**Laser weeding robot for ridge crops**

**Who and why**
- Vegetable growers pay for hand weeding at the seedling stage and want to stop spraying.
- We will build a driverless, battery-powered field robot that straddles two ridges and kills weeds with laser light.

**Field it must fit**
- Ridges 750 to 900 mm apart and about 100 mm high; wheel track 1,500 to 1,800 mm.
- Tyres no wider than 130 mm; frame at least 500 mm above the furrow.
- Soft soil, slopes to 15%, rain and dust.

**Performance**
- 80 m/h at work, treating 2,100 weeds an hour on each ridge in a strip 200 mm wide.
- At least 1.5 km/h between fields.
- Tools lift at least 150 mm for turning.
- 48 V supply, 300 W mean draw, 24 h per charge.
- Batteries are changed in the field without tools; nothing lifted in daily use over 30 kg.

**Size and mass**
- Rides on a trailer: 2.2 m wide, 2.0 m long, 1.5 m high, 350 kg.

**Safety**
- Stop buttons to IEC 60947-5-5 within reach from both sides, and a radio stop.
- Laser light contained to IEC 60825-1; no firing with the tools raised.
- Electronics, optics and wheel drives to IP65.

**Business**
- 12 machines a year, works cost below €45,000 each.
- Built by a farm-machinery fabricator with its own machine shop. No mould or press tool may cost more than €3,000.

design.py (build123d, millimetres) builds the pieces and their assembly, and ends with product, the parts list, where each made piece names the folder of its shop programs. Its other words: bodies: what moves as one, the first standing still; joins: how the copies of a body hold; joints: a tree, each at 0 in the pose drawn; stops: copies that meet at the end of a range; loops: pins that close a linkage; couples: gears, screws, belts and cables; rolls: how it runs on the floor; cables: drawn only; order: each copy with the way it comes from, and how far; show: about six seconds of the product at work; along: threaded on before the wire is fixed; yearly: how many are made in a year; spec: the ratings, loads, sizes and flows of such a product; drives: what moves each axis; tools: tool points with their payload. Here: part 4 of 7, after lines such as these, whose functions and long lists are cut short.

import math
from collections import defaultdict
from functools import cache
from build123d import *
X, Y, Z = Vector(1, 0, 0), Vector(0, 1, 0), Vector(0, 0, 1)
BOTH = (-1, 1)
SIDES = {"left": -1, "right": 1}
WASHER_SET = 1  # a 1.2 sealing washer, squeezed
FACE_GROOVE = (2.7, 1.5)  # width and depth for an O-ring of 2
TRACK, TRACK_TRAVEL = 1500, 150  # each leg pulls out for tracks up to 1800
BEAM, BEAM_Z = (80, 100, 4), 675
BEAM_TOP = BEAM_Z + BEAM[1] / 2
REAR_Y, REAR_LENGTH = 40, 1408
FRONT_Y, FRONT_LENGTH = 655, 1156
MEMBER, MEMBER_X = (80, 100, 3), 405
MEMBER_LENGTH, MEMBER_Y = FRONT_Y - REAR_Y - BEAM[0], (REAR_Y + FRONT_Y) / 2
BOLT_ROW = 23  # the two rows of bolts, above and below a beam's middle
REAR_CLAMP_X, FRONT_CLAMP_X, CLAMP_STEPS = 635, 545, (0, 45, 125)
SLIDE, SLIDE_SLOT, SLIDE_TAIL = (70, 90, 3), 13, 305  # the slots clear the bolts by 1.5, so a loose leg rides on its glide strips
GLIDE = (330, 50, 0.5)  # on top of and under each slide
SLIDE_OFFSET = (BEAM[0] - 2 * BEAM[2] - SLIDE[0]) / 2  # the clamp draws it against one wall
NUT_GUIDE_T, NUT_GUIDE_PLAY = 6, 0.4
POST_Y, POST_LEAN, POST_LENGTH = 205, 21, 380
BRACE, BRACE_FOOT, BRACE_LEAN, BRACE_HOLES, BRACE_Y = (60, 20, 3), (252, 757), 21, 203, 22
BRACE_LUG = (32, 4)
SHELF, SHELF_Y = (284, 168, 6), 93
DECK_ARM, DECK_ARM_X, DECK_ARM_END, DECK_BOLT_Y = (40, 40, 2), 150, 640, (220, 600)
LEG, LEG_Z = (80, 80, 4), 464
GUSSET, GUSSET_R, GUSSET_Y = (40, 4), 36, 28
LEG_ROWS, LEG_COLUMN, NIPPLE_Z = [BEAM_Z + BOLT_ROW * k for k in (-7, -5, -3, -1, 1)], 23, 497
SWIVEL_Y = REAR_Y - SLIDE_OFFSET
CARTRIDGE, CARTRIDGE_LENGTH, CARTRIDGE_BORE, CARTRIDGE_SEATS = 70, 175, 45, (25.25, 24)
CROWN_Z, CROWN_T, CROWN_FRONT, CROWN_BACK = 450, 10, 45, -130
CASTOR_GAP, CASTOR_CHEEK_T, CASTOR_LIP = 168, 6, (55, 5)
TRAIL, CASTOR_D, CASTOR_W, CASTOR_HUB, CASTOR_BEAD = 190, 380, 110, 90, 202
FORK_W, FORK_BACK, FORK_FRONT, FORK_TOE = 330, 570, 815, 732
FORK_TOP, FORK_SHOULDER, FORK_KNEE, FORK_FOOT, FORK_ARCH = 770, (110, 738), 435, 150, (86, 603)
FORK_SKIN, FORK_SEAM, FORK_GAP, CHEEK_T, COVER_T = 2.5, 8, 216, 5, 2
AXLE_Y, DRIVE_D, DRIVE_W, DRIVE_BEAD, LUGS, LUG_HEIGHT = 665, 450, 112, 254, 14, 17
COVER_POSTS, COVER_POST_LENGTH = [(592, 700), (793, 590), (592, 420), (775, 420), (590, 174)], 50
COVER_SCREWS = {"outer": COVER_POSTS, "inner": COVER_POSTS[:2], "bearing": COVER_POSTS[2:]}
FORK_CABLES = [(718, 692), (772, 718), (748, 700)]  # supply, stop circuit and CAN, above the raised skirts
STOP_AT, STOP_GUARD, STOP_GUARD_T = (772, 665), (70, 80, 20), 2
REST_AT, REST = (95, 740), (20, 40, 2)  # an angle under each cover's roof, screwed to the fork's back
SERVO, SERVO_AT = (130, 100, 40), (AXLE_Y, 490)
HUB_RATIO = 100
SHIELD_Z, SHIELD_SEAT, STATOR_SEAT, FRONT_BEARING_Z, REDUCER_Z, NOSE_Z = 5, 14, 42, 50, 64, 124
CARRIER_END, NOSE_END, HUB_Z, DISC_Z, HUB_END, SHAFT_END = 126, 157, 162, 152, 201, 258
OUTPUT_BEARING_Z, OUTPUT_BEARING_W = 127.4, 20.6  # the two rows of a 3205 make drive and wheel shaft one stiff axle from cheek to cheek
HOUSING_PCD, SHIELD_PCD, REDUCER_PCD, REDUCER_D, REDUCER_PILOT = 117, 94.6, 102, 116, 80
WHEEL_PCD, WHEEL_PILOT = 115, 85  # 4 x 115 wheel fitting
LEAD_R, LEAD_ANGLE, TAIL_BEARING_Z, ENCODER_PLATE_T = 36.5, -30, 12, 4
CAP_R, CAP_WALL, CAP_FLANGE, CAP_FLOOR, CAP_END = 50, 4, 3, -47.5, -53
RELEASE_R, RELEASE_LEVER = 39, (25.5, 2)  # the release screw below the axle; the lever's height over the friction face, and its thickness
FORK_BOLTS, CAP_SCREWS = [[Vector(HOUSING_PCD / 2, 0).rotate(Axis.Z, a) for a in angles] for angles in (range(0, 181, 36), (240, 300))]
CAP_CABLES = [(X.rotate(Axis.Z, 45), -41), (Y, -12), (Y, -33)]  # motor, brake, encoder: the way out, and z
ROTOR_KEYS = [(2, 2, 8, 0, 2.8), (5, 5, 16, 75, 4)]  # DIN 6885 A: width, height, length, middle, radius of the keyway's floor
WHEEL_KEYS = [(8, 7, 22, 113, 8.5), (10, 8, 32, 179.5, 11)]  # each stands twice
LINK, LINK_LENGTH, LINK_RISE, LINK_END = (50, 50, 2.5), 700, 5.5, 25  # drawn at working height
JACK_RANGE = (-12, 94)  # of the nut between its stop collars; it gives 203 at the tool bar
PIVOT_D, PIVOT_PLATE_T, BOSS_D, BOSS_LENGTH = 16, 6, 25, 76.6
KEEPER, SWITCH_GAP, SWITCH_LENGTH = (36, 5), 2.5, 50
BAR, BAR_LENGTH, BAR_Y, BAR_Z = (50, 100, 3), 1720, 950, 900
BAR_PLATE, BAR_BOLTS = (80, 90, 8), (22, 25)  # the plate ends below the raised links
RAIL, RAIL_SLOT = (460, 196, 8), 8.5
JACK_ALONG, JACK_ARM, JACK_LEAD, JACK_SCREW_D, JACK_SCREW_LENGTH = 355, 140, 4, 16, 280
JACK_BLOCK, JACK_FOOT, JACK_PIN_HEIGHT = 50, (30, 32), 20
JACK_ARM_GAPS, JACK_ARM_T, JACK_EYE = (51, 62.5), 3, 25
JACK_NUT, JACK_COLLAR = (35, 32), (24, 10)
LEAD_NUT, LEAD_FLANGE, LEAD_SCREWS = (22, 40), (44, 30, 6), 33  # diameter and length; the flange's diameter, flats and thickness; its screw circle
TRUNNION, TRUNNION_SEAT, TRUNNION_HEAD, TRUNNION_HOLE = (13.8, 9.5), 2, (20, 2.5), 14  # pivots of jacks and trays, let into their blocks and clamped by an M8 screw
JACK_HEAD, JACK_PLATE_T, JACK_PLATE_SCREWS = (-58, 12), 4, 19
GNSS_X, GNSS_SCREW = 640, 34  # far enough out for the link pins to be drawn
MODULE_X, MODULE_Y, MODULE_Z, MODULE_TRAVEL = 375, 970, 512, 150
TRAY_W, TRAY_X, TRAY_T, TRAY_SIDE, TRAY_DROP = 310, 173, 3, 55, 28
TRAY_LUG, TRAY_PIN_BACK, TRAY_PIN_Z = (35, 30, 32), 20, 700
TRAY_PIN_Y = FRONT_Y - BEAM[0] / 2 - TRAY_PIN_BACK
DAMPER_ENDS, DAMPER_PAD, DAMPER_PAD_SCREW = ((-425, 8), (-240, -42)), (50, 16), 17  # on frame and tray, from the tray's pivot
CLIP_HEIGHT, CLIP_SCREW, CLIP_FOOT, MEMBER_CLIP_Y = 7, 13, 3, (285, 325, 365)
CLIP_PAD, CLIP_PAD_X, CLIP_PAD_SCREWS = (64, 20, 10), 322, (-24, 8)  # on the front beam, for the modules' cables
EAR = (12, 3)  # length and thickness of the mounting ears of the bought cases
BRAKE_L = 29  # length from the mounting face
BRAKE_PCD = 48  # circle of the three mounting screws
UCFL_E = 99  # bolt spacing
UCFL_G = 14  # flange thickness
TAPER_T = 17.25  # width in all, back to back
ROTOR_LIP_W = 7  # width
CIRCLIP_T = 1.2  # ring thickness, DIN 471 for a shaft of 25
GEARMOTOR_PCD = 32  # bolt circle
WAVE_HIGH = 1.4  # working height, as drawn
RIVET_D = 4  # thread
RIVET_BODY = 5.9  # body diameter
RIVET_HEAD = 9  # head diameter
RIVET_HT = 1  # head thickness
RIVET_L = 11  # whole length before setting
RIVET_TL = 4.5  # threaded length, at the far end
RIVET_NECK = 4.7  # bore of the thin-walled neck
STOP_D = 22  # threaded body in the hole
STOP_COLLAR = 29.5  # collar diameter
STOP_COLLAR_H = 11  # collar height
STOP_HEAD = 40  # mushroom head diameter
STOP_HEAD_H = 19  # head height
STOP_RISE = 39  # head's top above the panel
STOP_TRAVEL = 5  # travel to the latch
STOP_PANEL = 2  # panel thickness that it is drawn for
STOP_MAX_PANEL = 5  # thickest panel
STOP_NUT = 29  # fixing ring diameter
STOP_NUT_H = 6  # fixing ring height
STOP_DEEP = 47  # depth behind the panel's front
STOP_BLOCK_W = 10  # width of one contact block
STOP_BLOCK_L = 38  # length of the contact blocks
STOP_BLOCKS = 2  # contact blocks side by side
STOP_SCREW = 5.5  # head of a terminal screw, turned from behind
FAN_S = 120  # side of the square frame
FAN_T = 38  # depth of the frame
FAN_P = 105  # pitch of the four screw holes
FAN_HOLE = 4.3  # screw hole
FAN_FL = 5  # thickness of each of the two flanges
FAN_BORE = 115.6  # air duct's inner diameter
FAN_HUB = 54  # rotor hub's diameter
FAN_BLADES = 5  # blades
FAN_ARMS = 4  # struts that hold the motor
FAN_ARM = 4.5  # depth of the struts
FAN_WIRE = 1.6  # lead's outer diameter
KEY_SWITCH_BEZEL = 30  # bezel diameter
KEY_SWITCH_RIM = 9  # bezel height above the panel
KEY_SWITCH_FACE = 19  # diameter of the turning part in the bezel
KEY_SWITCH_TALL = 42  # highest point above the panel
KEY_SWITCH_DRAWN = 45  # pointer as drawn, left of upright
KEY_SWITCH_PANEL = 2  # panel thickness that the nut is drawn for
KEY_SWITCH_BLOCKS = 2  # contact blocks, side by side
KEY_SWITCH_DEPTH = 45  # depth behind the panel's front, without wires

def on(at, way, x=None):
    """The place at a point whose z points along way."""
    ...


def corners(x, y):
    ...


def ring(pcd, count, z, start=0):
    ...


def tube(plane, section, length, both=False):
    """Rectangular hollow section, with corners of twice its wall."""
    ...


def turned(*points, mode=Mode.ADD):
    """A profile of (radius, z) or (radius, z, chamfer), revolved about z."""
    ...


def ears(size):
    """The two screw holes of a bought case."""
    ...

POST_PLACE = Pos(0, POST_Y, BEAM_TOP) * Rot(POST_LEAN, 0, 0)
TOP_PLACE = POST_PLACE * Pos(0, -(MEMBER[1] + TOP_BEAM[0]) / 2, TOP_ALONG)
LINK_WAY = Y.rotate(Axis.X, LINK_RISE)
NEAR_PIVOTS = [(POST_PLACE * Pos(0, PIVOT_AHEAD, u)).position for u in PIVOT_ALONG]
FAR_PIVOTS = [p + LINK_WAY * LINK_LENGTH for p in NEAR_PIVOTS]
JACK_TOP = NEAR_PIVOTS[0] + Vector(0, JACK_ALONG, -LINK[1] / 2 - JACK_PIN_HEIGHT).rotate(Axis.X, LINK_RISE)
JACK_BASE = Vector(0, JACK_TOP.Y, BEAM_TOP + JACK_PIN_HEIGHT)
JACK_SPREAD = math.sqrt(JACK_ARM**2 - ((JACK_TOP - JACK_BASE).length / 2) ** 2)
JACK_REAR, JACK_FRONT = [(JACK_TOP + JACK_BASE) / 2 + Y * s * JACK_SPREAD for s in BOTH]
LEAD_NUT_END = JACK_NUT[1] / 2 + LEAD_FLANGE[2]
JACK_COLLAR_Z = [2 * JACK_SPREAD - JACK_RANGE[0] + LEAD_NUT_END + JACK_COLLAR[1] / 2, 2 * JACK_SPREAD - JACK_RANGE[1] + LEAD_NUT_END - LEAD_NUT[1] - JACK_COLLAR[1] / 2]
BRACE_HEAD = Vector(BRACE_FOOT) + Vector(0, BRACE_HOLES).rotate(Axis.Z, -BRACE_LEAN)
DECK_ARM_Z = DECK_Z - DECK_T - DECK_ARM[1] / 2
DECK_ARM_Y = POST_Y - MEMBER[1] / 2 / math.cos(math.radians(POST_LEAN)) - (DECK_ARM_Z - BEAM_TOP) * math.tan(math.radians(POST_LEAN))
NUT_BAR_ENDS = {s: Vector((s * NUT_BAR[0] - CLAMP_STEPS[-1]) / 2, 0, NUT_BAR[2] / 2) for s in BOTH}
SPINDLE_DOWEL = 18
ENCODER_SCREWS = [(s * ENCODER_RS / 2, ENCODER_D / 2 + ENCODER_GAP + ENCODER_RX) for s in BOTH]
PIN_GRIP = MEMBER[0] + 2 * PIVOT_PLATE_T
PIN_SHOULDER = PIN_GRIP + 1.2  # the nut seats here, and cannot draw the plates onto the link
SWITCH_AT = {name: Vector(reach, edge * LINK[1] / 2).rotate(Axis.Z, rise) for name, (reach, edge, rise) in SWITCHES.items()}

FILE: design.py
@cache
def make_rivet_nut():
    with BuildPart() as nut:
        Cylinder(RIVET_HEAD / 2, RIVET_HT, align=(Align.CENTER, Align.CENTER, Align.MIN))
        Cylinder(RIVET_BODY / 2, RIVET_L - RIVET_HT, align=(Align.CENTER, Align.CENTER, Align.MAX))
        chamfer(nut.faces().sort_by(Axis.Z)[0].edges(), 0.4)
        with Locations((0, 0, (RIVET_HT - RIVET_L) / 2 - 0.3)):
            with PolarLocations(RIVET_BODY / 2, 24):  # straight knurl
                Box(0.3, 0.06 * RIVET_BODY, RIVET_L - RIVET_HT - 0.6, mode=Mode.SUBTRACT)
        Cylinder(RIVET_D / 2, 3 * RIVET_L, mode=Mode.SUBTRACT)
        with Locations((0, 0, RIVET_HT - RIVET_L + RIVET_TL)):  # the neck that folds
            Cylinder(RIVET_NECK / 2, RIVET_L, align=(Align.CENTER, Align.CENTER, Align.MIN), mode=Mode.SUBTRACT)
    return nut.part


@cache
def make_stop_body():
    with BuildPart() as body:
        Cylinder(STOP_COLLAR / 2, STOP_COLLAR_H, align=(Align.CENTER, Align.CENTER, Align.MIN))
        fillet(body.edges().group_by(Axis.Z)[-1], 1.2)
        Cylinder(STOP_D / 2, STOP_MAX_PANEL + STOP_NUT_H + 2, rotation=(180, 0, 0), align=(Align.CENTER, Align.CENTER, Align.MIN))
        with Locations((0, 0, STOP_COLLAR_H)):
            Cylinder(0.41 * STOP_D + 0.15, 2 * STOP_TRAVEL + 2, mode=Mode.SUBTRACT)  # the head's stem slides here
    return body.part


@cache
def make_stop_head():
    with BuildPart() as head:
        with Locations((0, 0, STOP_RISE - STOP_HEAD_H / 2)):
            Cylinder(STOP_HEAD / 2, STOP_HEAD_H)
        fillet(head.edges().group_by(Axis.Z)[-1], 0.5 * STOP_HEAD_H)
        fillet(head.edges().group_by(Axis.Z)[0], 1.5)
        with Locations((0, 0, STOP_COLLAR_H - 0.8)):
            Cylinder(0.41 * STOP_D, STOP_RISE - STOP_COLLAR_H - 2, align=(Align.CENTER, Align.CENTER, Align.MIN))
        with BuildSketch(Plane.XY.offset(STOP_RISE)):  # arrows that show the way to turn
            for a in (0, 120, 240):
                SlotArc(CenterArc((0, 0), 0.19 * STOP_HEAD, a, 60), 0.035 * STOP_HEAD)
                with Locations(Location((0.19 * STOP_HEAD * math.cos(math.radians(a)), 0.19 * STOP_HEAD * math.sin(math.radians(a)), 0), (0, 0, a + 30))):
                    RegularPolygon(0.07 * STOP_HEAD, 3)
        extrude(amount=-0.7, mode=Mode.SUBTRACT)
    return head.part


@cache
def make_stop_nut():
    with BuildPart() as nut:
        with Locations((0, 0, -STOP_PANEL - STOP_NUT_H / 2)):
            Cylinder(STOP_NUT / 2, STOP_NUT_H)
            with PolarLocations(STOP_NUT / 2, 12):
                Cylinder(0.05 * STOP_NUT, STOP_NUT_H, mode=Mode.SUBTRACT)
            Cylinder(STOP_D / 2, STOP_NUT_H, mode=Mode.SUBTRACT)
    return nut.part


@cache
def make_stop_contacts():
    top = -STOP_MAX_PANEL - STOP_NUT_H - 2
    with BuildPart() as contacts:
        with Locations((0, 0, top - 3)):
            Box(STOP_COLLAR, STOP_COLLAR, 6)  # coupling on the body's end
        fillet(contacts.edges().filter_by(Axis.Z), 2)
        with Locations((0, 0, (top - 6 - STOP_DEEP) / 2)):
            with GridLocations(STOP_BLOCK_W, 0, STOP_BLOCKS, 1):
                Box(STOP_BLOCK_W - 0.3, STOP_BLOCK_L, STOP_DEEP + top - 6)
        with GridLocations(STOP_BLOCK_W, STOP_BLOCK_L, STOP_BLOCKS, 2):
            with Locations((0, 0, 8 - STOP_DEEP)):
                Box(4.5, 12, 4.5, mode=Mode.SUBTRACT)  # the wire goes in at the block's end
        with GridLocations(STOP_BLOCK_W, STOP_BLOCK_L - 10, STOP_BLOCKS, 2):
            with Locations((0, 0, -STOP_DEEP)):
                Cylinder(STOP_SCREW / 2 + 0.5, 6, mode=Mode.SUBTRACT)
            with Locations((0, 0, 2.2 - STOP_DEEP)):
                Cylinder(STOP_SCREW / 2, 2.4)  # terminal screw, sunk
            with Locations((0, 0, 1 - STOP_DEEP)):
                Box(STOP_SCREW, 1, 1.6, mode=Mode.SUBTRACT)
    return contacts.part


@cache
def make_fan_frame():
    with BuildPart() as frame:
        with BuildSketch(Plane.XY, Plane.XY.offset(FAN_T - FAN_FL)):
            RectangleRounded(FAN_S, FAN_S, (FAN_S - FAN_P) * 0.42)
        extrude(amount=FAN_FL)
        with Locations((0, 0, FAN_T / 2)):
            Cylinder(FAN_S / 2 - 0.2, FAN_T)
            Cylinder(FAN_BORE / 2, FAN_T, mode=Mode.SUBTRACT)
        with Locations((0, 0, FAN_ARM / 2)):
            Cylinder(FAN_HUB / 2, FAN_ARM)  # motor's base, with the circuit board inside
        reach = (FAN_BORE + 1 - FAN_HUB) / 2 + 1
        for k in range(FAN_ARMS):
            with Locations(Location((0, 0, 0), (0, 0, 360 / FAN_ARMS * k - 90)) * Location((FAN_HUB / 2 - 1 + reach / 2, 0, FAN_ARM / 2))):
                Box(reach, 2 * FAN_WIRE + 1.4, FAN_ARM)
        with Locations(*[(x, y, FAN_T / 2) for x, y in corners(FAN_P / 2, FAN_P / 2)]):
            Cylinder(4, FAN_T)  # pillars between the flanges
            Cylinder(FAN_HOLE / 2, FAN_T, mode=Mode.SUBTRACT)
        with Locations((0, -FAN_HUB / 2 + 1 - FAN_S / 2, FAN_WIRE / 2)):
            Box(2 * FAN_WIRE + 0.1, FAN_S, FAN_WIRE + 0.1, mode=Mode.SUBTRACT)  # the leads' channel, out through the flange
    return frame.part


@cache
def make_fan_rotor():
    low, high = FAN_ARM + 0.4, FAN_T - 0.5
    tall, tip = high - low - 0.8, FAN_BORE / 2 - 0.012 * FAN_S - 0.1
    with BuildPart() as blade:
        for r, lean in ((FAN_HUB / 2 - 0.6, 48), (tip + 2, 28)):
            c, s = math.cos(math.radians(lean)), math.sin(math.radians(lean))
            half = tall / s / 2 * 0.94
            with BuildSketch(Plane((r, 0, (low + high) / 2), (0, c, s), (1, 0, 0))):
                with BuildLine():
                    ThreePointArc((-half, 0), (0, half * 0.14 + 0.5 + FAN_S / 150), (half, 0))
                    ThreePointArc((half, 0), (0, half * 0.14), (-half, 0))
                make_face()
        loft()
        with Locations((0, 0, (low + high) / 2)):
            Cylinder(tip, high - low, mode=Mode.INTERSECT)
    with BuildPart() as rotor:
        with Locations((0, 0, (low + high) / 2)):
            Cylinder(FAN_HUB / 2, high - low)
        fillet(rotor.edges().group_by(Axis.Z)[-1], FAN_HUB * 0.04)
        for k in range(FAN_BLADES):
            add(blade.part.rotate(Axis.Z, 360 / FAN_BLADES * k))
    return rotor.part


@cache
def make_key_switch_head():
    with BuildPart() as head:
        with Locations((0, 0, KEY_SWITCH_RIM / 2)):
            Cylinder(KEY_SWITCH_BEZEL / 2, KEY_SWITCH_RIM)
        chamfer(head.edges().group_by(Axis.Z)[-1], 1.5)
        with Locations((0, 0, -8)):
            Cylinder(11, 16)  # M22 barrel through the panel
        turned((10.4, -14.5), (11, -14.5), (11, -13), (10.4, -13), mode=Mode.SUBTRACT)  # the contacts' carrier snaps in here
        with Locations((0, 11.5, -0.4 * (KEY_SWITCH_PANEL + WASHER_SET))):
            Box(3, 2.4, 0.8 * (KEY_SWITCH_PANEL + WASHER_SET))  # lug that sits in the hole's notch
        with Locations((0, 0, KEY_SWITCH_RIM / 2 + 1)):
            Cylinder(KEY_SWITCH_FACE / 2 + 0.15, KEY_SWITCH_RIM - 2, mode=Mode.SUBTRACT)  # pocket for the turning part
        with Locations((0, 0, -9)):
            Cylinder(8, 14, mode=Mode.SUBTRACT)
    return head.part


@cache
def make_key_switch_nut():
    with BuildPart() as nut:
        with Locations((0, 0, -KEY_SWITCH_PANEL - 2.5)):
            Cylinder(14.3, 5)
            Cylinder(11, 5, mode=Mode.SUBTRACT)
            with PolarLocations(14.6, 12):
                Cylinder(1.2, 5, mode=Mode.SUBTRACT)  # grips for the ring spanner
    return nut.part


@cache
def make_key_switch_lock():
    with BuildPart() as lock:
        with Locations((0, 0, KEY_SWITCH_RIM / 2 + 1.75)):
            Cylinder(KEY_SWITCH_FACE / 2, KEY_SWITCH_RIM - 0.5)
        chamfer(lock.edges().group_by(Axis.Z)[-1], 0.6)
        with Locations((0, 0, (KEY_SWITCH_RIM + KEY_SWITCH_TALL) / 2 - 6)):
            Box(2, 8, KEY_SWITCH_TALL - KEY_SWITCH_RIM - 12)  # the key's blade
        with BuildSketch(Plane.YZ):
            with Locations((0, KEY_SWITCH_TALL - 10)):
                RectangleRounded(24, 20, 7)
            with Locations((0, KEY_SWITCH_TALL - 5)):
                Circle(2.5, mode=Mode.SUBTRACT)  # for a key ring
        extrude(amount=1, both=True)
    return lock.part.rotate(Axis.Z, KEY_SWITCH_DRAWN)


@cache
def make_key_switch_contacts():
    deep = KEY_SWITCH_DEPTH - 20
    with BuildPart() as block:
        with Locations((0, 0, -16)):
            Box(30, 34, 8)  # carrier
        with Locations((0, 0, -14)):
            Cylinder(11.05, 4, mode=Mode.SUBTRACT)
        turned((10.5, -14.45), (11.1, -14.45), (11.1, -13.1))
        with Locations((0, 0, -20 - deep / 2)):
            with GridLocations(20, 1, KEY_SWITCH_BLOCKS, 1):
                Box(9.8, 40, deep)
        with Locations((0, 0, -KEY_SWITCH_DEPTH)):
            with GridLocations(20, 30, KEY_SWITCH_BLOCKS, 2):
                Cylinder(3.3, 8, mode=Mode.SUBTRACT)
        with Locations((0, 0, -KEY_SWITCH_DEPTH + 3)):
            with GridLocations(20, 30, KEY_SWITCH_BLOCKS, 2):
                Cylinder(2.9, 2)  # terminal screws
                with Locations((0, 0, -1)):
                    Box(5, 0.8, 1.2, mode=Mode.SUBTRACT)
        with Locations((0, 0, -KEY_SWITCH_DEPTH + 8)):
            with GridLocations(20, 40, KEY_SWITCH_BLOCKS, 2):
                Box(5, 8, 4, mode=Mode.SUBTRACT)  # wire entries
    return block.part


# ================================================================ Assembly, in the order of the work
PLACES, BODIES, JOINS, ORDER = defaultdict(list), defaultdict(list, frame=[]), [], []
JOINTS, LOOPS, STOPS, COUPLES, DRIVES, WHEELS, TOOLS, CABLES = [], [], [], [], [], [], [], []
HERE = Location()

class Bench:
    """A sub-assembly, built in its own coordinates; place sets it in the robot."""

    def __init__(self, name, body, place=HERE):
        self.name, self.body, self.place, self.steps = name, body, place, []

    def point(self, at):
        return (self.place * Pos(Vector(at))).position

    def way(self, way):
        return self.point(way) - self.place.position

    def inward(self, way):
        """A direction of the robot, in this assembly's coordinates."""
        return (self.place.inverse() * Pos(self.place.position + way)).position

    def copy(self, piece, place, body=None):
        PLACES[piece].append(self.place * place)
        name = f"{piece}-{len(PLACES[piece])}"
        BODIES[body or self.body].append(name)
        return name

    def step(self, names, way=None, travel=60):
        self.steps.append({"put": names, **({"from": self.way(way), "travel": travel} if way is not None and self.steps else {})})

    def put(self, piece, place=HERE, way=None, travel=60, body=None, **joins):
        """One copy; a word such as weld=[...] joins it to those copies."""
        name = self.copy(piece, place, body)
        self.step([name], way, travel)
        JOINS.extend([name, other, kind] for kind, others in joins.items() for other in others)
        return name

    def unit(self, pieces, place=HERE, way=None, travel=60):
        """The parts of a bought unit, each a piece or (piece, body)."""
        names = [self.copy(p, place) if isinstance(p, str) else self.copy(p[0], place, p[1]) for p in pieces]
        self.step(names, way, travel)
        return names

    def fasten(self, piece, way, *spots, travel=None, body=None, **joins):
        """Screws, nuts and the like, which come in along their own z from way."""
        names = [self.copy(piece, on(at, way), body) for at in spots]
        self.step(names, way, travel or (int(piece.rpartition("x")[2]) + 2 if piece.rpartition("x")[2].isdigit() else 16))
        JOINS.extend([name, other, kind] for name in names for kind, others in joins.items() for other in others)
        return names

    def glands(self, way, wall, *spots):
        """Each on its sealing washer, with a nut behind a thin wall; a wall of None is tapped."""
        self.fasten("Gland seal", way, *spots)
        self.fasten("Gland", way, *[Vector(at) + way * WASHER_SET for at in spots])
        if wall:
            self.fasten("Gland nut", -way, *[Vector(at) - way * wall for at in spots], travel=10)

    def rivet_nuts(self, tube, way, *spots):
        self.fasten("Rivet nut M4", way, *spots, crimp=[tube])

    def case(self, piece, size, place, screw="Cap screw M4x8"):
        up = Plane(place).z_dir
        name = self.put(piece, place, up, 30)
        self.fasten(screw, up, *[(place * Pos(p + Z * EAR[1])).position for p in ears(size)])
        return name

    def trunnion(self, at, way, body):
        self.fasten("Trunnion", way, at, body=body)
        self.fasten("Button screw M8x25", way, at + way * (TRUNNION[1] + TRUNNION_HEAD[1]), body=body)

    def aside(self, name, body=None, place=HERE):
        return Bench(f"{self.name} {name}".strip(), body or self.body, self.place * place)

    def take(self, other, way=None, travel=60, path=None):
        ORDER.append({"group": other.name, "steps": other.steps})
        self.step([f"@{other.name}"], way, travel)
        if path:
            self.detour(*path)

    def detour(self, *moves):
        """The last step's way in, as straight moves from its place outward."""
        self.steps[-1] = {"put": self.steps[-1]["put"], "path": [self.way(move) for move in moves]}

    def joint(self, name, kind, parent, child, at, axis, **more):
        JOINTS.append({"name": name, "type": kind, "on": parent, "moves": child, "at": self.point(at), "axis": self.way(axis), **more})

    def clip(self, d, tube, place, way):
        """Screws a clip on a tube, or with None on a tapped pad, and gives the point of the cable that passes it along way."""
        up = Plane(place).z_dir
        if tube:
            self.rivet_nuts(tube, up, (place * Pos(0, CLIP_SCREW)).position)
            place = place * Pos(0, 0, RIVET_HT)
        self.put(f"Cable clip {d}", place, up, 12)
        self.fasten("Button screw M4x16" if tube else "Button screw M4x10", up, (place * Pos(0, CLIP_SCREW, CLIP_FOOT)).position)
        return (place * Pos(0, 0, CLIP_HEIGHT)).position, way, self

    def cable(self, d, *points, finish="black rubber"):
        """Points are (place, direction), or (place, direction, bench) where the cable passes to another assembly."""
        through = [[(b[0] if b else self).body, (b[0] if b else self).point(at), (b[0] if b else self).way(Vector(way).normalized())] for at, way, *b in points]
        CABLES.append({"d": d, "finish": finish, "through": through})


def across(x, y=0, z=0):
    """Stands a flat piece up: its x points forward, its y up, and its thickness runs to the right from x."""
    return on((x, y, z), X, Y)


def build_frame(robot):
    frame = robot.aside("frame weldment")  # MAG welded in a jig, then powder coated
    rear = frame.put("Rear beam", Pos(0, REAR_Y, BEAM_Z))
    members = [frame.put("Side member", Pos(s * MEMBER_X, MEMBER_Y, BEAM_Z) * Rot(90, 0, 0), Y, weld=[rear]) for s in BOTH]
    front = frame.put("Front beam", Pos(0, FRONT_Y, BEAM_Z), Y, weld=members)
    frame.put("Mast pad", Pos(0, FRONT_Y, BEAM_TOP), Z, weld=[front])
    for k in (-2, 0, 2):
        frame.put("Tray lug", on((k * TRAY_X, TRAY_PIN_Y, TRAY_PIN_Z), -Y, X), -Y, weld=[front])
    frame.put("Shelf", Pos(0, SHELF_Y, BEAM_TOP), Z, weld=[rear])
    posts, lug_y = [], BRACE_Y + BRACE[2] + BRACE_LUG[1]
    for s, member in zip(BOTH, members):
        side = Pos(s * MEMBER_X, 0, 0)
        posts.append(frame.put("Post", side * POST_PLACE, Z, weld=[member]))
        frame.put("Post cap", side * Pos((POST_PLACE * Pos(0, 0, POST_LENGTH)).position), Z, weld=posts[-1:])
        for k in BOTH:
            frame.put("Pivot plate", side * POST_PLACE * across(k * (MEMBER[0] + PIVOT_PLATE_T) / 2 - PIVOT_PLATE_T / 2), X * k, weld=posts[-1:])
        frame.put("Jack foot", side * Pos(JACK_BASE), Z, weld=[member])
        frame.put("Clip pad", on((s * CLIP_PAD_X, FRONT_Y, BEAM_TOP), Z, X * s), Z, weld=[front])
        frame.fasten("Weld nut M6", X * -s, Vector(s * (MEMBER_X - MEMBER[0] / 2), TRAY_PIN_Y, TRAY_PIN_Z) + Vector(0, *DAMPER_ENDS[0]), weld=[member])
        frame.put("Standing lug", on((s * BRACE_FOOT[0], lug_y, BRACE_FOOT[1]), -Y, X), Z, weld=[rear])
    top = frame.put("Top beam", TOP_PLACE, -Y, weld=posts)
    for s in BOTH:
        frame.put("Hanging lug", on((s * BRACE_HEAD.X, lug_y - BRACE_LUG[1] / 2, BRACE_HEAD.Y), -Y, -X), -Z, weld=[top])
        frame.put("Deck arm", Pos(s * DECK_ARM_X, DECK_ARM_Y, DECK_ARM_Z), Y, weld=[top])
    robot.take(frame)
    for s in BOTH:
        ends = [Vector(s * x, BRACE_Y, z) for x, z in (BRACE_FOOT, (BRACE_HEAD.X, BRACE_HEAD.Y))]
        robot.put("Brace", Pos((ends[0] + ends[1]) / 2) * Rot(0, s * BRACE_LEAN, 0), Vector(0, -1, -0.1).normalized(), 70)
        robot.fasten("Cap screw M10x20", -Y, *ends)
        robot.fasten("Lock nut M10", Y, *[p + Y * (lug_y - BRACE_Y) for p in ends])


def slide_place(s, x, y, facing):
    """A track slide reaches out toward s, with its slotted wall toward facing (1 forward, -1 back)."""
    return Location(Plane(origin=(s * x, y + facing * SLIDE_OFFSET, BEAM_Z), x_dir=X * s, z_dir=Z * (-s * facing)))


def clamp_leg(robot, leg, slide, s, x, y, facing, name):
    """Pushes a finished leg into its beam and clamps it through the slots."""
    place = leg.place.inverse() * slide_place(s, x, y, facing)
    for k in BOTH:
        face = place * on((GLIDE[0] / 2 - SLIDE_TAIL, 0, k * SLIDE[1] / 2), Z * k, X)
        leg.put("Glide strip", face, Plane(face).z_dir, 4, glue=[slide])
    nuts = leg.aside("nut bar", "frame", place * on((0, SLIDE[2] - SLIDE[0] / 2, 0), Y, X))
    nuts.put("Nut bar")
    for k, end in NUT_BAR_ENDS.items():
        nuts.put("Nut bar guide", on(end, X * k, Y * k), X * k)
        nuts.fasten("Button screw M4x12", X * k, *[end + Vector(k * NUT_GUIDE_T, j * BOLT_ROW) for j in BOTH])
    leg.take(nuts, X * -s, SLIDE_TAIL + 40)
    robot.take(leg, X * s, SLIDE_TAIL + 100)
    bolts = robot.fasten("Button screw M10x20", Y * facing, *[(s * (x - step), y + facing * BEAM[0] / 2, BEAM_Z + k * BOLT_ROW) for step in CLAMP_STEPS for k in BOTH])
    robot.joint(name, "slide", "frame", leg.body, (s * x, y, BEAM_Z), X * s, range=[0, TRACK_TRAVEL], holds_by=[f"Nut bar-{len(PLACES['Nut bar'])}", slide])
    STOPS.extend({"joint": name, "at": at, "between": [slide, bolt]} for at, bolt in ((0, bolts[0]), (TRACK_TRAVEL, bolts[-1])))


def build_castor_leg(robot, side, s):
    swivel, wheel = f"{side} castor fork", f"{side} castor wheel"
    leg = robot.aside(f"{side} castor leg", f"{side} castor leg", Pos(s * TRACK / 2, SWIVEL_Y, 0))
    post = leg.put("Castor leg", Pos(0, SLIDE_OFFSET, LEG_Z))
    slide = leg.put("Rear slide", leg.place.inverse() * slide_place(s, REAR_CLAMP_X, REAR_Y, -1), X * -s, weld=[post])
    for k in BOTH:
        leg.put("Leg gusset", on((-s * LEG[0] / 2, SLIDE_OFFSET + k * GUSSET_Y, BEAM_TOP - BEAM[1] - 1.5), Y * s, X * -s), X * -s, weld=[post])

    head = leg.aside("cartridge")
    cartridge = head.put("Swivel cartridge", Pos(0, 0, LEG_Z))
    upper_z, cones = LEG_Z + CARTRIDGE_LENGTH - CARTRIDGE_SEATS[1], []
    for z, way in ((LEG_Z + CARTRIDGE_SEATS[0], -Z), (upper_z, Z)):
        cup, cone = head.unit(["Swivel bearing cup", ("Swivel bearing cone", swivel)], on((0, 0, z), way), way)
        JOINS.append([cup, cartridge, "press"])
        cones.append(cone)
    head.put("Swivel seal", Pos(0, 0, LEG_Z), -Z, press=[cartridge])  # shaft seals have an oversize rubber rim, and are drawn as fitted
    spindle = head.put("Swivel spindle", Pos(0, 0, CROWN_Z), -Z, 220, swivel, press=cones[:1], glue=cones[1:])  # the upper cone slides for its preload, on retaining compound
    head.fasten("Dowel 5x12", -Z, (0, SPINDLE_DOWEL, CROWN_Z + 6), body=swivel, press=[spindle])
    head.fasten("Washer M20", Z, (0, 0, upper_z + TAPER_T), travel=40, body=swivel)
    head.fasten("Lock nut M20", Z, (0, 0, upper_z + TAPER_T + 3), travel=40, body=swivel)
    head.put("Grease cap", Pos(0, 0, LEG_Z + CARTRIDGE_LENGTH), Z, press=[cartridge])  # sold 0.2 oversize, and drawn as fitted
    leg.take(head, -Z, 220)
    back, top = SLIDE_OFFSET - LEG[1] / 2, leg.aside("cap")
    cap = top.put("Leg cap", Pos(0, SLIDE_OFFSET, BEAM_TOP))
    top.fasten("Weld nut M8", Y, *[(k * LEG_COLUMN, back + 2 * LEG[2], z) for k in BOTH for z in LEG_ROWS[3:]], weld=[cap])
    leg.take(top, Z, 100)
    leg.fasten("Button screw M8x16", -Y, *[(k * LEG_COLUMN, back, z) for k in BOTH for z in LEG_ROWS])
    leg.fasten("Grease nipple", -Y, (0, -CARTRIDGE / 2, NIPPLE_Z))

    fork = leg.aside("fork", swivel)  # MAG welded
    crown = fork.put("Castor crown", Pos(0, 0, CROWN_Z - CROWN_T))
    lip = fork.put("Castor lip", on((0, CROWN_BACK, CROWN_Z - CASTOR_LIP[0] / 2), -Y, X), -Y, weld=[crown])
    axle = Vector(0, -TRAIL, CASTOR_D / 2)
    for k in BOTH:
        fork.put("Castor cheek", across(k * (CASTOR_GAP + CASTOR_CHEEK_T) / 2 - CASTOR_CHEEK_T / 2, axle.Y, axle.Z), X * k, weld=[crown, lip])
    leg.take(fork, -Z)
    leg.fasten("Lock nut M20", -Z, (0, 0, CROWN_Z - CROWN_T), travel=40, body=swivel)

    hub = leg.aside("wheel", wheel, on(axle, X, Y))
    *_, tyre = hub.unit(["Castor rim", "Castor bearings", "Castor tyre"])
    hub.put("Castor axle", Pos(0, 0, -CASTOR_GAP / 2), Z, 160, swivel)
    for k in BOTH:
        hub.put("Axle spacer", on(Z * k * CASTOR_GAP / 2, Z * -k), Z * k, 50, swivel)
    leg.take(hub, Vector(0, -1, -1).normalized(), 300)
    for k in BOTH:
        leg.fasten("Hex bolt M10x25", X * k, axle + X * k * (CASTOR_GAP / 2 + CASTOR_CHEEK_T), body=swivel)
    clamp_leg(robot, leg, slide, s, REAR_CLAMP_X, REAR_Y, -1, f"{side} rear track")
    leg.joint(f"{side} swivel", "hinge", leg.body, swivel, (0, 0, LEG_Z), Z, holds_by="load")
    leg.joint(f"{side} castor", "hinge", swivel, wheel, axle, -X)
    WHEELS.append([f"{side} castor", tyre])


def key_place(key, side=Y):
    return on(side * key[4] + Z * key[3], side, Z)


def build_hub_drive(leg, side, s):
    wheel, rotor = f"{side} drive wheel", f"{side} motor rotor"
    hub = leg.aside("hub drive", place=on((s * FORK_GAP / 2, AXLE_Y, DRIVE_D / 2), X * -s, Y * -s))
    motor_place = Pos(0, 0, STATOR_SEAT) * Rot(180, 0, 0) * Rot(0, 0, 170 - LEAD_ANGLE)
    housing = hub.put("Motor housing")
    stator, *_ = hub.unit(["Motor stator", "Motor windings", "Motor leads"], motor_place, -Z)
    JOINS.append([stator, housing, "glue"])

    spindle = hub.aside("rotor", rotor)
    shaft = spindle.put("Rotor shaft")
    magnets = spindle.put("Motor rotor", motor_place, Z, 70, glue=[shaft])
    for size, z, way in (("6001", TAIL_BEARING_Z, -Z), ("6002", FRONT_BEARING_Z, Z)):
        inner, _ = spindle.unit([f"Inner ring {size}", (f"Outer ring {size}", leg.body)], Pos(0, 0, z), way, 70)
        JOINS.append([inner, shaft, "press"])
    spindle.put("Key 2x8", key_place(ROTOR_KEYS[0]), Y, 10)
    hub.take(spindle, -Z, 100)
    hub.put("Rotor seal", Pos(0, 0, REDUCER_Z + 2.5 - ROTOR_LIP_W), Z, 30, press=[housing])  # keeps the reducer's grease out of the motor
    hub.put("Key 5x16", key_place(ROTOR_KEYS[1]), Y, 10, rotor)
    hub.put("Wave washer", Pos(0, 0, TAIL_BEARING_Z - WAVE_HIGH), -Z, 70)
    hub.put("End shield", HERE, -Z, 80)
    hub.fasten("Countersunk screw M3x16", -Z, *ring(SHIELD_PCD, 4, SHIELD_Z, 15))
    brake = Pos(0, 0, SHIELD_Z) * Rot(180, 0, 0)
    hub.step([hub.copy("Brake body", brake), hub.copy("Brake armature", brake), hub.copy("Brake lever", brake), hub.copy("Brake disc", brake * Rot(0, 0, 180), rotor)], -Z)
    tail = SHIELD_Z - BRAKE_L - ENCODER_PLATE_T
    hub.put("Encoder plate", Pos(0, 0, tail), -Z)
    hub.fasten("Cap screw M3x40", -Z, *ring(BRAKE_PCD, 3, tail, 30))
    encoder = on((0, 0, tail), -Z, Y)
    hub.put("Encoder ring", encoder, -Z, 30, rotor)
    hub.fasten("Set screw M3x4", Y, (0, 7.99, tail - 14), body=rotor)
    hub.put("Encoder reader", encoder, -Z, 30)
    hub.fasten("Cap screw M3x10", -Z, *[(x, y, tail - 6.8) for x, y in ENCODER_SCREWS])
    hub.put("O-ring 101x1.5", Pos(0, 0, (CAP_FLANGE + SHIELD_Z) / 2), -Z, 70)
    cap = hub.put("Tail cap", HERE, -Z, 70)
    hub.fasten("Button screw M6x12", -Z, *CAP_SCREWS)
    hub.fasten("Set screw M5x30", -Z, (0, -RELEASE_R, CAP_END))  # on thread sealant; three turns in press the lever and free the wheel for towing
    for way, z in CAP_CABLES:
        hub.fasten("Cable seal", way, way * CAP_R + Z * z, snap=[cap])
    hub.put("O-ring 85x2", Pos(0, 0, REDUCER_Z - FACE_GROOVE[1] + 1), Z)
    _, sun, carrier = hub.unit(["Reducer ring", ("Reducer sun", rotor), ("Reducer carrier", wheel)], HERE, Z)

    output = hub.aside("output")
    nose = output.put("Hub nose")
    output.put("O-ring 85x2", Pos(0, 0, NOSE_Z + FACE_GROOVE[1] - 1), -Z)
    outer, inner = output.unit(["Outer ring 3205", ("Inner ring 3205", wheel)], Pos(0, 0, OUTPUT_BEARING_Z), -Z)
    JOINS.append([outer, nose, "press"])
    output.put("Hub seal", on((0, 0, NOSE_END), -Z), Z, press=[nose])
    axle = output.put("Wheel shaft", HERE, Z, 70, wheel, press=[inner])
    output.put("Shaft circlip", Pos(0, 0, OUTPUT_BEARING_Z - CIRCLIP_T), -Z, 40, wheel, snap=[axle])
    for k in BOTH:
        output.put("Key 8x22", key_place(WHEEL_KEYS[0], Y * k), Y * k, 8, wheel)
        output.detour(Y * 6 * k, Z * -40)
    hub.take(output, Z)
    hub.fasten("Cap screw M5x80", Z, *ring(REDUCER_PCD, 6, NOSE_Z + 8))
    for k in BOTH:
        hub.put("Key 10x32", key_place(WHEEL_KEYS[1], Y * k), Y * k, 10, wheel)
    hub.put("Wheel hub", HERE, Z, 130, wheel)
    hub.put("Hub nut", Pos(0, 0, HUB_END), Z, 80, wheel)  # on thread locker
    tread = Pos(0, 0, FORK_GAP / 2) * Rot(0, 90 + 90 * s, 0) * Rot(0, 0, 5)  # the chevrons of both tyres point the same way
    tyre = hub.copy("Drive tyre", tread, wheel)
    hub.step([hub.copy("Drive rim", Pos(0, 0, FORK_GAP / 2), wheel), tyre], Z, 220)
    hub.fasten("Hex bolt M10x16", Z, *ring(WHEEL_PCD, 4, DISC_Z + 4, 45), body=wheel)
    leg.take(hub, -Z, 320)

    hub.steps = leg.steps  # the rest goes on in the fork
    hub.fasten("Cap screw M6x16", -Z, *[p - Z * CHEEK_T for p in FORK_BOLTS])
    hub.unit(["Flange bearing housing", "Flange bearing outer", ("Flange bearing inner", wheel)], Pos(0, 0, FORK_GAP + CHEEK_T) * Rot(0, 0, 180), Z)
    hub.fasten("Hex bolt M12x40", -Z, *ring(UCFL_E, 2, FORK_GAP), travel=41)
    hub.fasten("Washer M12", Z, *ring(UCFL_E, 2, FORK_GAP + CHEEK_T + UCFL_G), travel=20)
    hub.fasten("Lock nut M12", Z, *ring(UCFL_E, 2, FORK_GAP + CHEEK_T + UCFL_G + 2.5), travel=20)

    hub.joint(f"{side} drive", "hinge", leg.body, wheel, (0, 0, FORK_GAP / 2), Z * s)
    hub.joint(f"{side} rotor", "hinge", leg.body, rotor, (0, 0, STATOR_SEAT), Z * s)
    COUPLES.append({"follows": f"{side} rotor", "drive": f"{side} drive", "ratio": HUB_RATIO, "between": [sun, carrier], "unit": True})
    DRIVES.append({"joint": f"{side} drive", "by": [stator, magnets], "rated": 110, "peak": 180, "speed": 144, "brake": True})  # 1.4 N m at 2400 rpm; the reducer sets the rating, 14 A the peak
    WHEELS.append([f"{side} drive", tyre])
    return hub


def build_drive_leg(robot, side, s):
    leg = robot.aside(f"{side} drive leg", f"{side} drive leg", Pos(s * TRACK / 2, 0, 0))
    face, skin = FORK_GAP / 2 + CHEEK_T, FORK_W / 2
    fork = leg.aside("weldment")  # MAG welded
    outer = fork.put("Motor cheek", across(s * (face - CHEEK_T / 2) - CHEEK_T / 2))
    bridge = fork.put("Fork bridge", Pos(0, FRONT_Y + SLIDE_OFFSET, BEAM_Z), X * -s, weld=[outer])
    inner = fork.put("Bearing cheek", across(-s * (face - CHEEK_T / 2) - CHEEK_T / 2), X * -s, weld=[bridge])
    slide = fork.put("Front slide", leg.place.inverse() * slide_place(s, FRONT_CLAMP_X, FRONT_Y, 1), X * -s, weld=[inner])
    arch = fork.put("Fork arch", Pos(0, (FORK_BACK + FORK_FRONT) / 2, FORK_ARCH[1]), -Y, 260, weld=[outer, inner])
    fork.put("Fork back", Pos(0, FORK_BACK, 0), -Y, weld=[outer, inner, arch])
    fork.put("Fork front", Pos(0, FORK_FRONT, 0), Y, weld=[outer, inner, arch])
    leg.take(fork)
    for k in BOTH:
        spot = Vector(k * REST_AT[0], FORK_BACK, REST_AT[1])
        leg.put("Roof rest", Pos(spot + Y * FORK_SKIN), Z)
        leg.fasten("Button screw M5x12", -Y, spot)
        leg.fasten("Lock nut M5", Y, spot + Y * (FORK_SKIN + REST[2]))
        leg.detour(Y * (REST[1] + 10), Z * 60)
    for k, cheek in ((s, outer), (-s, inner)):
        leg.fasten("Grommet 5", X * k, *[(k * face, y, z) for y, z in FORK_CABLES], snap=[cheek])
    hub = build_hub_drive(leg, side, s)
    leg.case("Servo drive", SERVO, on((s * face, *SERVO_AT), X * s, Z), "Button screw M4x8")
    for k in BOTH:
        leg.fasten("Cover post", X * k, *[(k * face, y, z) for y, z in COVER_POSTS])
    for k, kind in ((s, "outer"), (-s, "inner"), (-s, "bearing")):
        cover = leg.aside(f"{kind} cover")
        cover.put(f"{side.title()} {kind} cover")
        if kind == "outer":
            cover.put("Stop guard", on((k * skin, *STOP_AT), X * k, Y), X * k)
            button = on((k * (skin + STOP_GUARD_T), *STOP_AT), X * k, Y)
            collar, head = cover.unit(["Stop button body", ("Stop button head", f"{side} stop")], button, X * k)
            leg.joint(f"{side} stop", "slide", leg.body, f"{side} stop", button.position, X * -k, range=[0, STOP_TRAVEL], holds_by=[head, collar])
            cover.put("Stop button nut", button * Pos(0, 0, -STOP_GUARD_T), X * -k, 20)
            cover.put("Stop button contacts", button, X * -k, 20)
        if kind == "inner":
            cover.glands(X * k, COVER_T, *[(k * skin, y, z) for y, z in FORK_CABLES])
        leg.take(cover, X * k, 520 if kind == "inner" else 180)
        leg.fasten("Button screw M5x10", X * k, *[(k * skin, y, z) for y, z in COVER_SCREWS[kind]])
    clamp_leg(robot, leg, slide, s, FRONT_CLAMP_X, FRONT_Y, 1, f"{side} front track")
    JOINTS.insert(0, JOINTS.pop())  # a leg's slide stands before the joints that it carries
    return leg, hub


def pin_link(bench, at, s, body):
    bench.put("Link pin", on(at + X * s * PIN_GRIP / 2, X * -s), X * s, 125, body)


def keep_pins(bench, piece, pivots, s, body, switches=()):
    """Puts a keeper, with the switches that it carries, and nuts on a pair of pins."""
    x = s * (MEMBER_X + PIN_GRIP / 2 - PIN_SHOULDER - KEEPER[1] / 2)
    strap = bench.aside(f"{piece.lower()} {len(PLACES[piece]) + 1}", body)
    strap.put(piece, across(x - KEEPER[1] / 2, pivots[0].Y, pivots[0].Z))
    for at in switches:
        eye = pivots[0] + Vector(0, at.X, at.Y)
        strap.put("Limit switch", on(eye + X * s * (MEMBER_X - LINK[0] / 2 - SWITCH_GAP), X * s), X * -s)
        for k in BOTH:
            strap.fasten("Switch nut", X * k, eye + X * (x + k * KEEPER[1] / 2), travel=45)
    bench.take(strap, X * -s, 25)
    bench.fasten("Lock nut M10", X * -s, *[p + X * (x - s * KEEPER[1] / 2) for p in pivots], travel=22, body=body)


def pin_jack(bench, at, body):
    """One of a jack's four pivots, given in the robot's coordinates."""
    way = -Y if at.Y < JACK_REAR.Y + 1 or at.Z > JACK_TOP.Z - 1 else Y
    for k in BOTH:
        bench.put("Nylon washer M14", bench.place.inverse() * on(at + X * k * (JACK_ARM_GAPS[0] / 2 + JACK_ARM_T + 0.1), X * k), bench.inward(way), 30, body)
        bench.trunnion((bench.place.inverse() * Pos(at + X * k * JACK_BLOCK / 2)).position, bench.inward(X * k), body)


def build_lift(robot):
    for side, s in SIDES.items():
        for level, near in zip(("lower", "upper"), NEAR_PIVOTS):
            name = f"{side} {level} link"
            link = robot.aside(name, name, Pos(near + X * s * MEMBER_X) * Rot(LINK_RISE, 0, 0))
            arm = link.put("Link")
            sleeves = [link.put("Link boss", on((0, y, 0), X), X, 80, weld=[arm]) for y in (0, LINK_LENGTH)]
            if level == "lower":
                link.put("Jack foot", Pos(0, JACK_ALONG, -LINK[1] / 2 - JACK_PIN_HEIGHT) * Rot(180, 0, 0), -Z, weld=[arm])
            for y, sleeve in zip((0, LINK_LENGTH), sleeves):
                for k in BOTH:
                    link.fasten("Link bush", X * k, (k * BOSS_LENGTH / 2, y, 0), travel=20, press=[sleeve])  # sold oversize for an H7 bore, and drawn as fitted
            robot.take(link, Z, 200)
            pin_link(robot, near + X * s * MEMBER_X, s, "frame")
            if level == "lower":
                pin_jack(robot, JACK_TOP + X * s * MEMBER_X, name)
            robot.joint(name, "hinge", "frame", name, near + X * s * MEMBER_X, X)
        keep_pins(robot, "Switch arm", NEAR_PIVOTS, s, "frame", SWITCH_AT.values())

    bar = robot.aside("tool bar", "tool bar", Pos(0, BAR_Y, BAR_Z))
    beam = bar.put("Tool bar")
    rails = [bar.put("Module rail", Pos(s * MODULE_X, 0, -BAR[1] / 2 - RAIL[2]), -Z, weld=[beam]) for s in BOTH]  # TIG stitches
    for side, s in SIDES.items():
        bracket = bar.aside(f"{side} bracket", place=Pos(s * MEMBER_X, 0, 0))
        back = bracket.put("Bar plate", on((0, -BAR[0] / 2, 0), -Y, X))
        for k in BOTH:
            bracket.put("Upright", across(k * (BAR_PLATE[0] + PIVOT_PLATE_T) / 2 - PIVOT_PLATE_T / 2), X * k, weld=[back])
        bar.take(bracket, -Y)
        spots = [Vector(s * MEMBER_X + x, 0, z) for x, z in corners(*BAR_BOLTS)]
        bar.fasten("Cap screw M8x70", -Y, *[p - Y * (BAR[0] / 2 + BAR_PLATE[2]) for p in spots])
        bar.fasten("Bar sleeve", Y, *[p - Y * (BAR[0] / 2 - BAR[2]) for p in spots], travel=62)
        bar.fasten("Washer M8", Y, *[p + Y * BAR[0] / 2 for p in spots])
        bar.fasten("Lock nut M8", Y, *[p + Y * (BAR[0] / 2 + 1.6) for p in spots])
        bar.put("Bar plug", on((s * BAR_LENGTH / 2, 0, 0), X * s, Y), X * s, press=[beam])
        feet = [Vector(s * GNSS_X + k * GNSS_SCREW, 0, BAR[1] / 2) for k in BOTH]
        bar.rivet_nuts(beam, Z, *feet)
        bar.put("Satellite antenna", Pos(s * GNSS_X, 0, BAR[1] / 2 + RIVET_HT), Z)
        bar.fasten("Button screw M4x16", Z, *[p + Z * (RIVET_HT + 3) for p in feet])
    robot.take(bar, LINK_WAY, 120)
    for side, s in SIDES.items():
        for level, far in zip(("lower", "upper"), FAR_PIVOTS):
            at = far + X * s * MEMBER_X
            pin_link(robot, at, s, "tool bar")
            if (side, level) == ("left", "lower"):
                robot.joint("bar level", "hinge", "left lower link", "tool bar", at, X)
            else:
                LOOPS.append({"between": [f"{side} {level} link", "tool bar"], "at": at, "axis": X})
        keep_pins(robot, "Pin keeper", FAR_PIVOTS, s, "tool bar")
    return bar, rails


def build_jack(robot, side, s):
    name = f"{side} jack"
    head_body, screw_body, nut_body = f"{name} head", f"{name} screw", f"{name} nut"
    base, top, rear, front = [p + X * s * MEMBER_X for p in (JACK_BASE, JACK_TOP, JACK_REAR, JACK_FRONT)]
    drive = robot.aside(name, head_body, on(rear, Y, X))
    head = drive.put("Jack head")
    spindle = drive.aside("spindle", screw_body)
    screw = spindle.put("Jack screw")
    inner, outer = spindle.unit(["Thrust bearing inner", ("Thrust bearing outer", head_body)], Pos(0, 0, -18), -Z)
    JOINS.extend([[inner, screw, "press"], [outer, head, "press"]])
    coupling = spindle.put("Jack coupling", HERE, -Z)
    spindle.fasten("Spring pin", X, (10, 0, -28), travel=25, press=[coupling])
    drive.take(spindle, -Z, 400)
    motor = drive.aside("motor", place=Pos(0, 0, JACK_HEAD[0] - JACK_PLATE_T))
    gearbox, can, shaft = motor.unit(["Jack gearbox", "Jack motor", ("Jack motor shaft", screw_body)], Rot(0, 0, 90))
    motor.put("Motor boot", Rot(0, 0, 90 + 90 * s), -Z, 120, press=[gearbox])
    motor.put("Jack motor plate", HERE, Z)
    motor.fasten("Cap screw M4x10", Z, *ring(GEARMOTOR_PCD, 4, JACK_PLATE_T, 45))
    drive.take(motor, -Z)
    drive.fasten("Cap screw M4x12", -Z, *[(x, y, JACK_HEAD[0] - JACK_PLATE_T) for x, y in corners(JACK_PLATE_SCREWS, JACK_PLATE_SCREWS)])
    drive.fasten("Set screw M5x6", Y, (0, 9, -46), travel=25, body=screw_body)

    def collar(z, travel):
        stop = drive.put("Stop collar", Pos(0, 0, z), Z, travel, screw_body)
        drive.fasten("Collar pin", X, (JACK_COLLAR[0] / 2, 0, z), travel=30, body=screw_body, press=[stop])
        return stop

    upper_stop = collar(JACK_COLLAR_Z[1], 180)
    runner, face = drive.aside("nut", nut_body, Pos(0, 0, 2 * JACK_SPREAD)), JACK_NUT[1] / 2
    runner.put("Jack nut")
    nut = runner.put("Lead nut", Pos(0, 0, face), Z)
    runner.fasten("Cap screw M4x12", Z, *ring(LEAD_SCREWS, 2, LEAD_NUT_END))
    runner.fasten("Grease nipple", -Y, (0, -JACK_NUT[0] / 2, 0))
    drive.take(runner, Z, 100)
    lower_stop = collar(JACK_COLLAR_Z[0], 30)

    def arm(bench, label, piece, a, b, way):
        along = (b - a).normalized()
        web = X.cross(along) * (1 if X.cross(along).dot(a + b - base - top) > 0 else -1)
        bench.put(piece, bench.place.inverse() * on(a, web, along.cross(web)), bench.inward(way), 40, f"{name} {label}")

    for at, body, (first, near), (second, far) in ((rear, head_body, ("upper rear arm", top), ("lower rear arm", base)), (front, nut_body, ("lower front arm", base), ("upper front arm", top))):
        arm(drive, first, "Inner jack arm", at, near, (near - at).normalized())
        arm(drive, second, "Outer jack arm", at, far, (far - at).normalized())
        pin_jack(drive, at, body)
    robot.take(drive, Z, 300)
    pin_jack(robot, base, "frame")

    robot.joint(f"{name} rear foot", "hinge", "frame", f"{name} lower rear arm", base, X)
    robot.joint(f"{name} front foot", "hinge", "frame", f"{name} lower front arm", base, X)
    robot.joint(f"{name} head", "hinge", f"{name} lower rear arm", head_body, rear, X)
    robot.joint(f"{name} rear knee", "hinge", head_body, f"{name} upper rear arm", rear, X)
    robot.joint(f"{name} motor", "hinge", head_body, screw_body, rear, Y)
    robot.joint(name, "slide", head_body, nut_body, front, -Y, **({"range": JACK_RANGE} if s < 0 else {}))  # the right jack has the same range, and its driver keeps it in step with the left
    COUPLES.append({"follows": f"{name} motor", "drive": name, "ratio": 360 / JACK_LEAD, "between": [screw, nut]})
    if s < 0:
        STOPS.extend({"joint": name, "at": at, "between": [nut, stop]} for at, stop in zip(JACK_RANGE, (lower_stop, upper_stop)))
    robot.joint(f"{name} front knee", "hinge", nut_body, f"{name} upper front arm", front, X)
    LOOPS.append({"between": [nut_body, f"{name} lower front arm"], "at": front, "axis": X})
    LOOPS.extend({"between": [f"{name} upper {end} arm", f"{side} lower link"], "at": top, "axis": X} for end in ("rear", "front"))
    DRIVES.append({"joint": name, "by": [can, shaft], "rated": 1400, "peak": 2500, "speed": 6, "brake": False})  # 2.7 N m on a screw of 5 degrees, a third efficient, which locks itself; the lowest bar asks 1050 N
    return drive
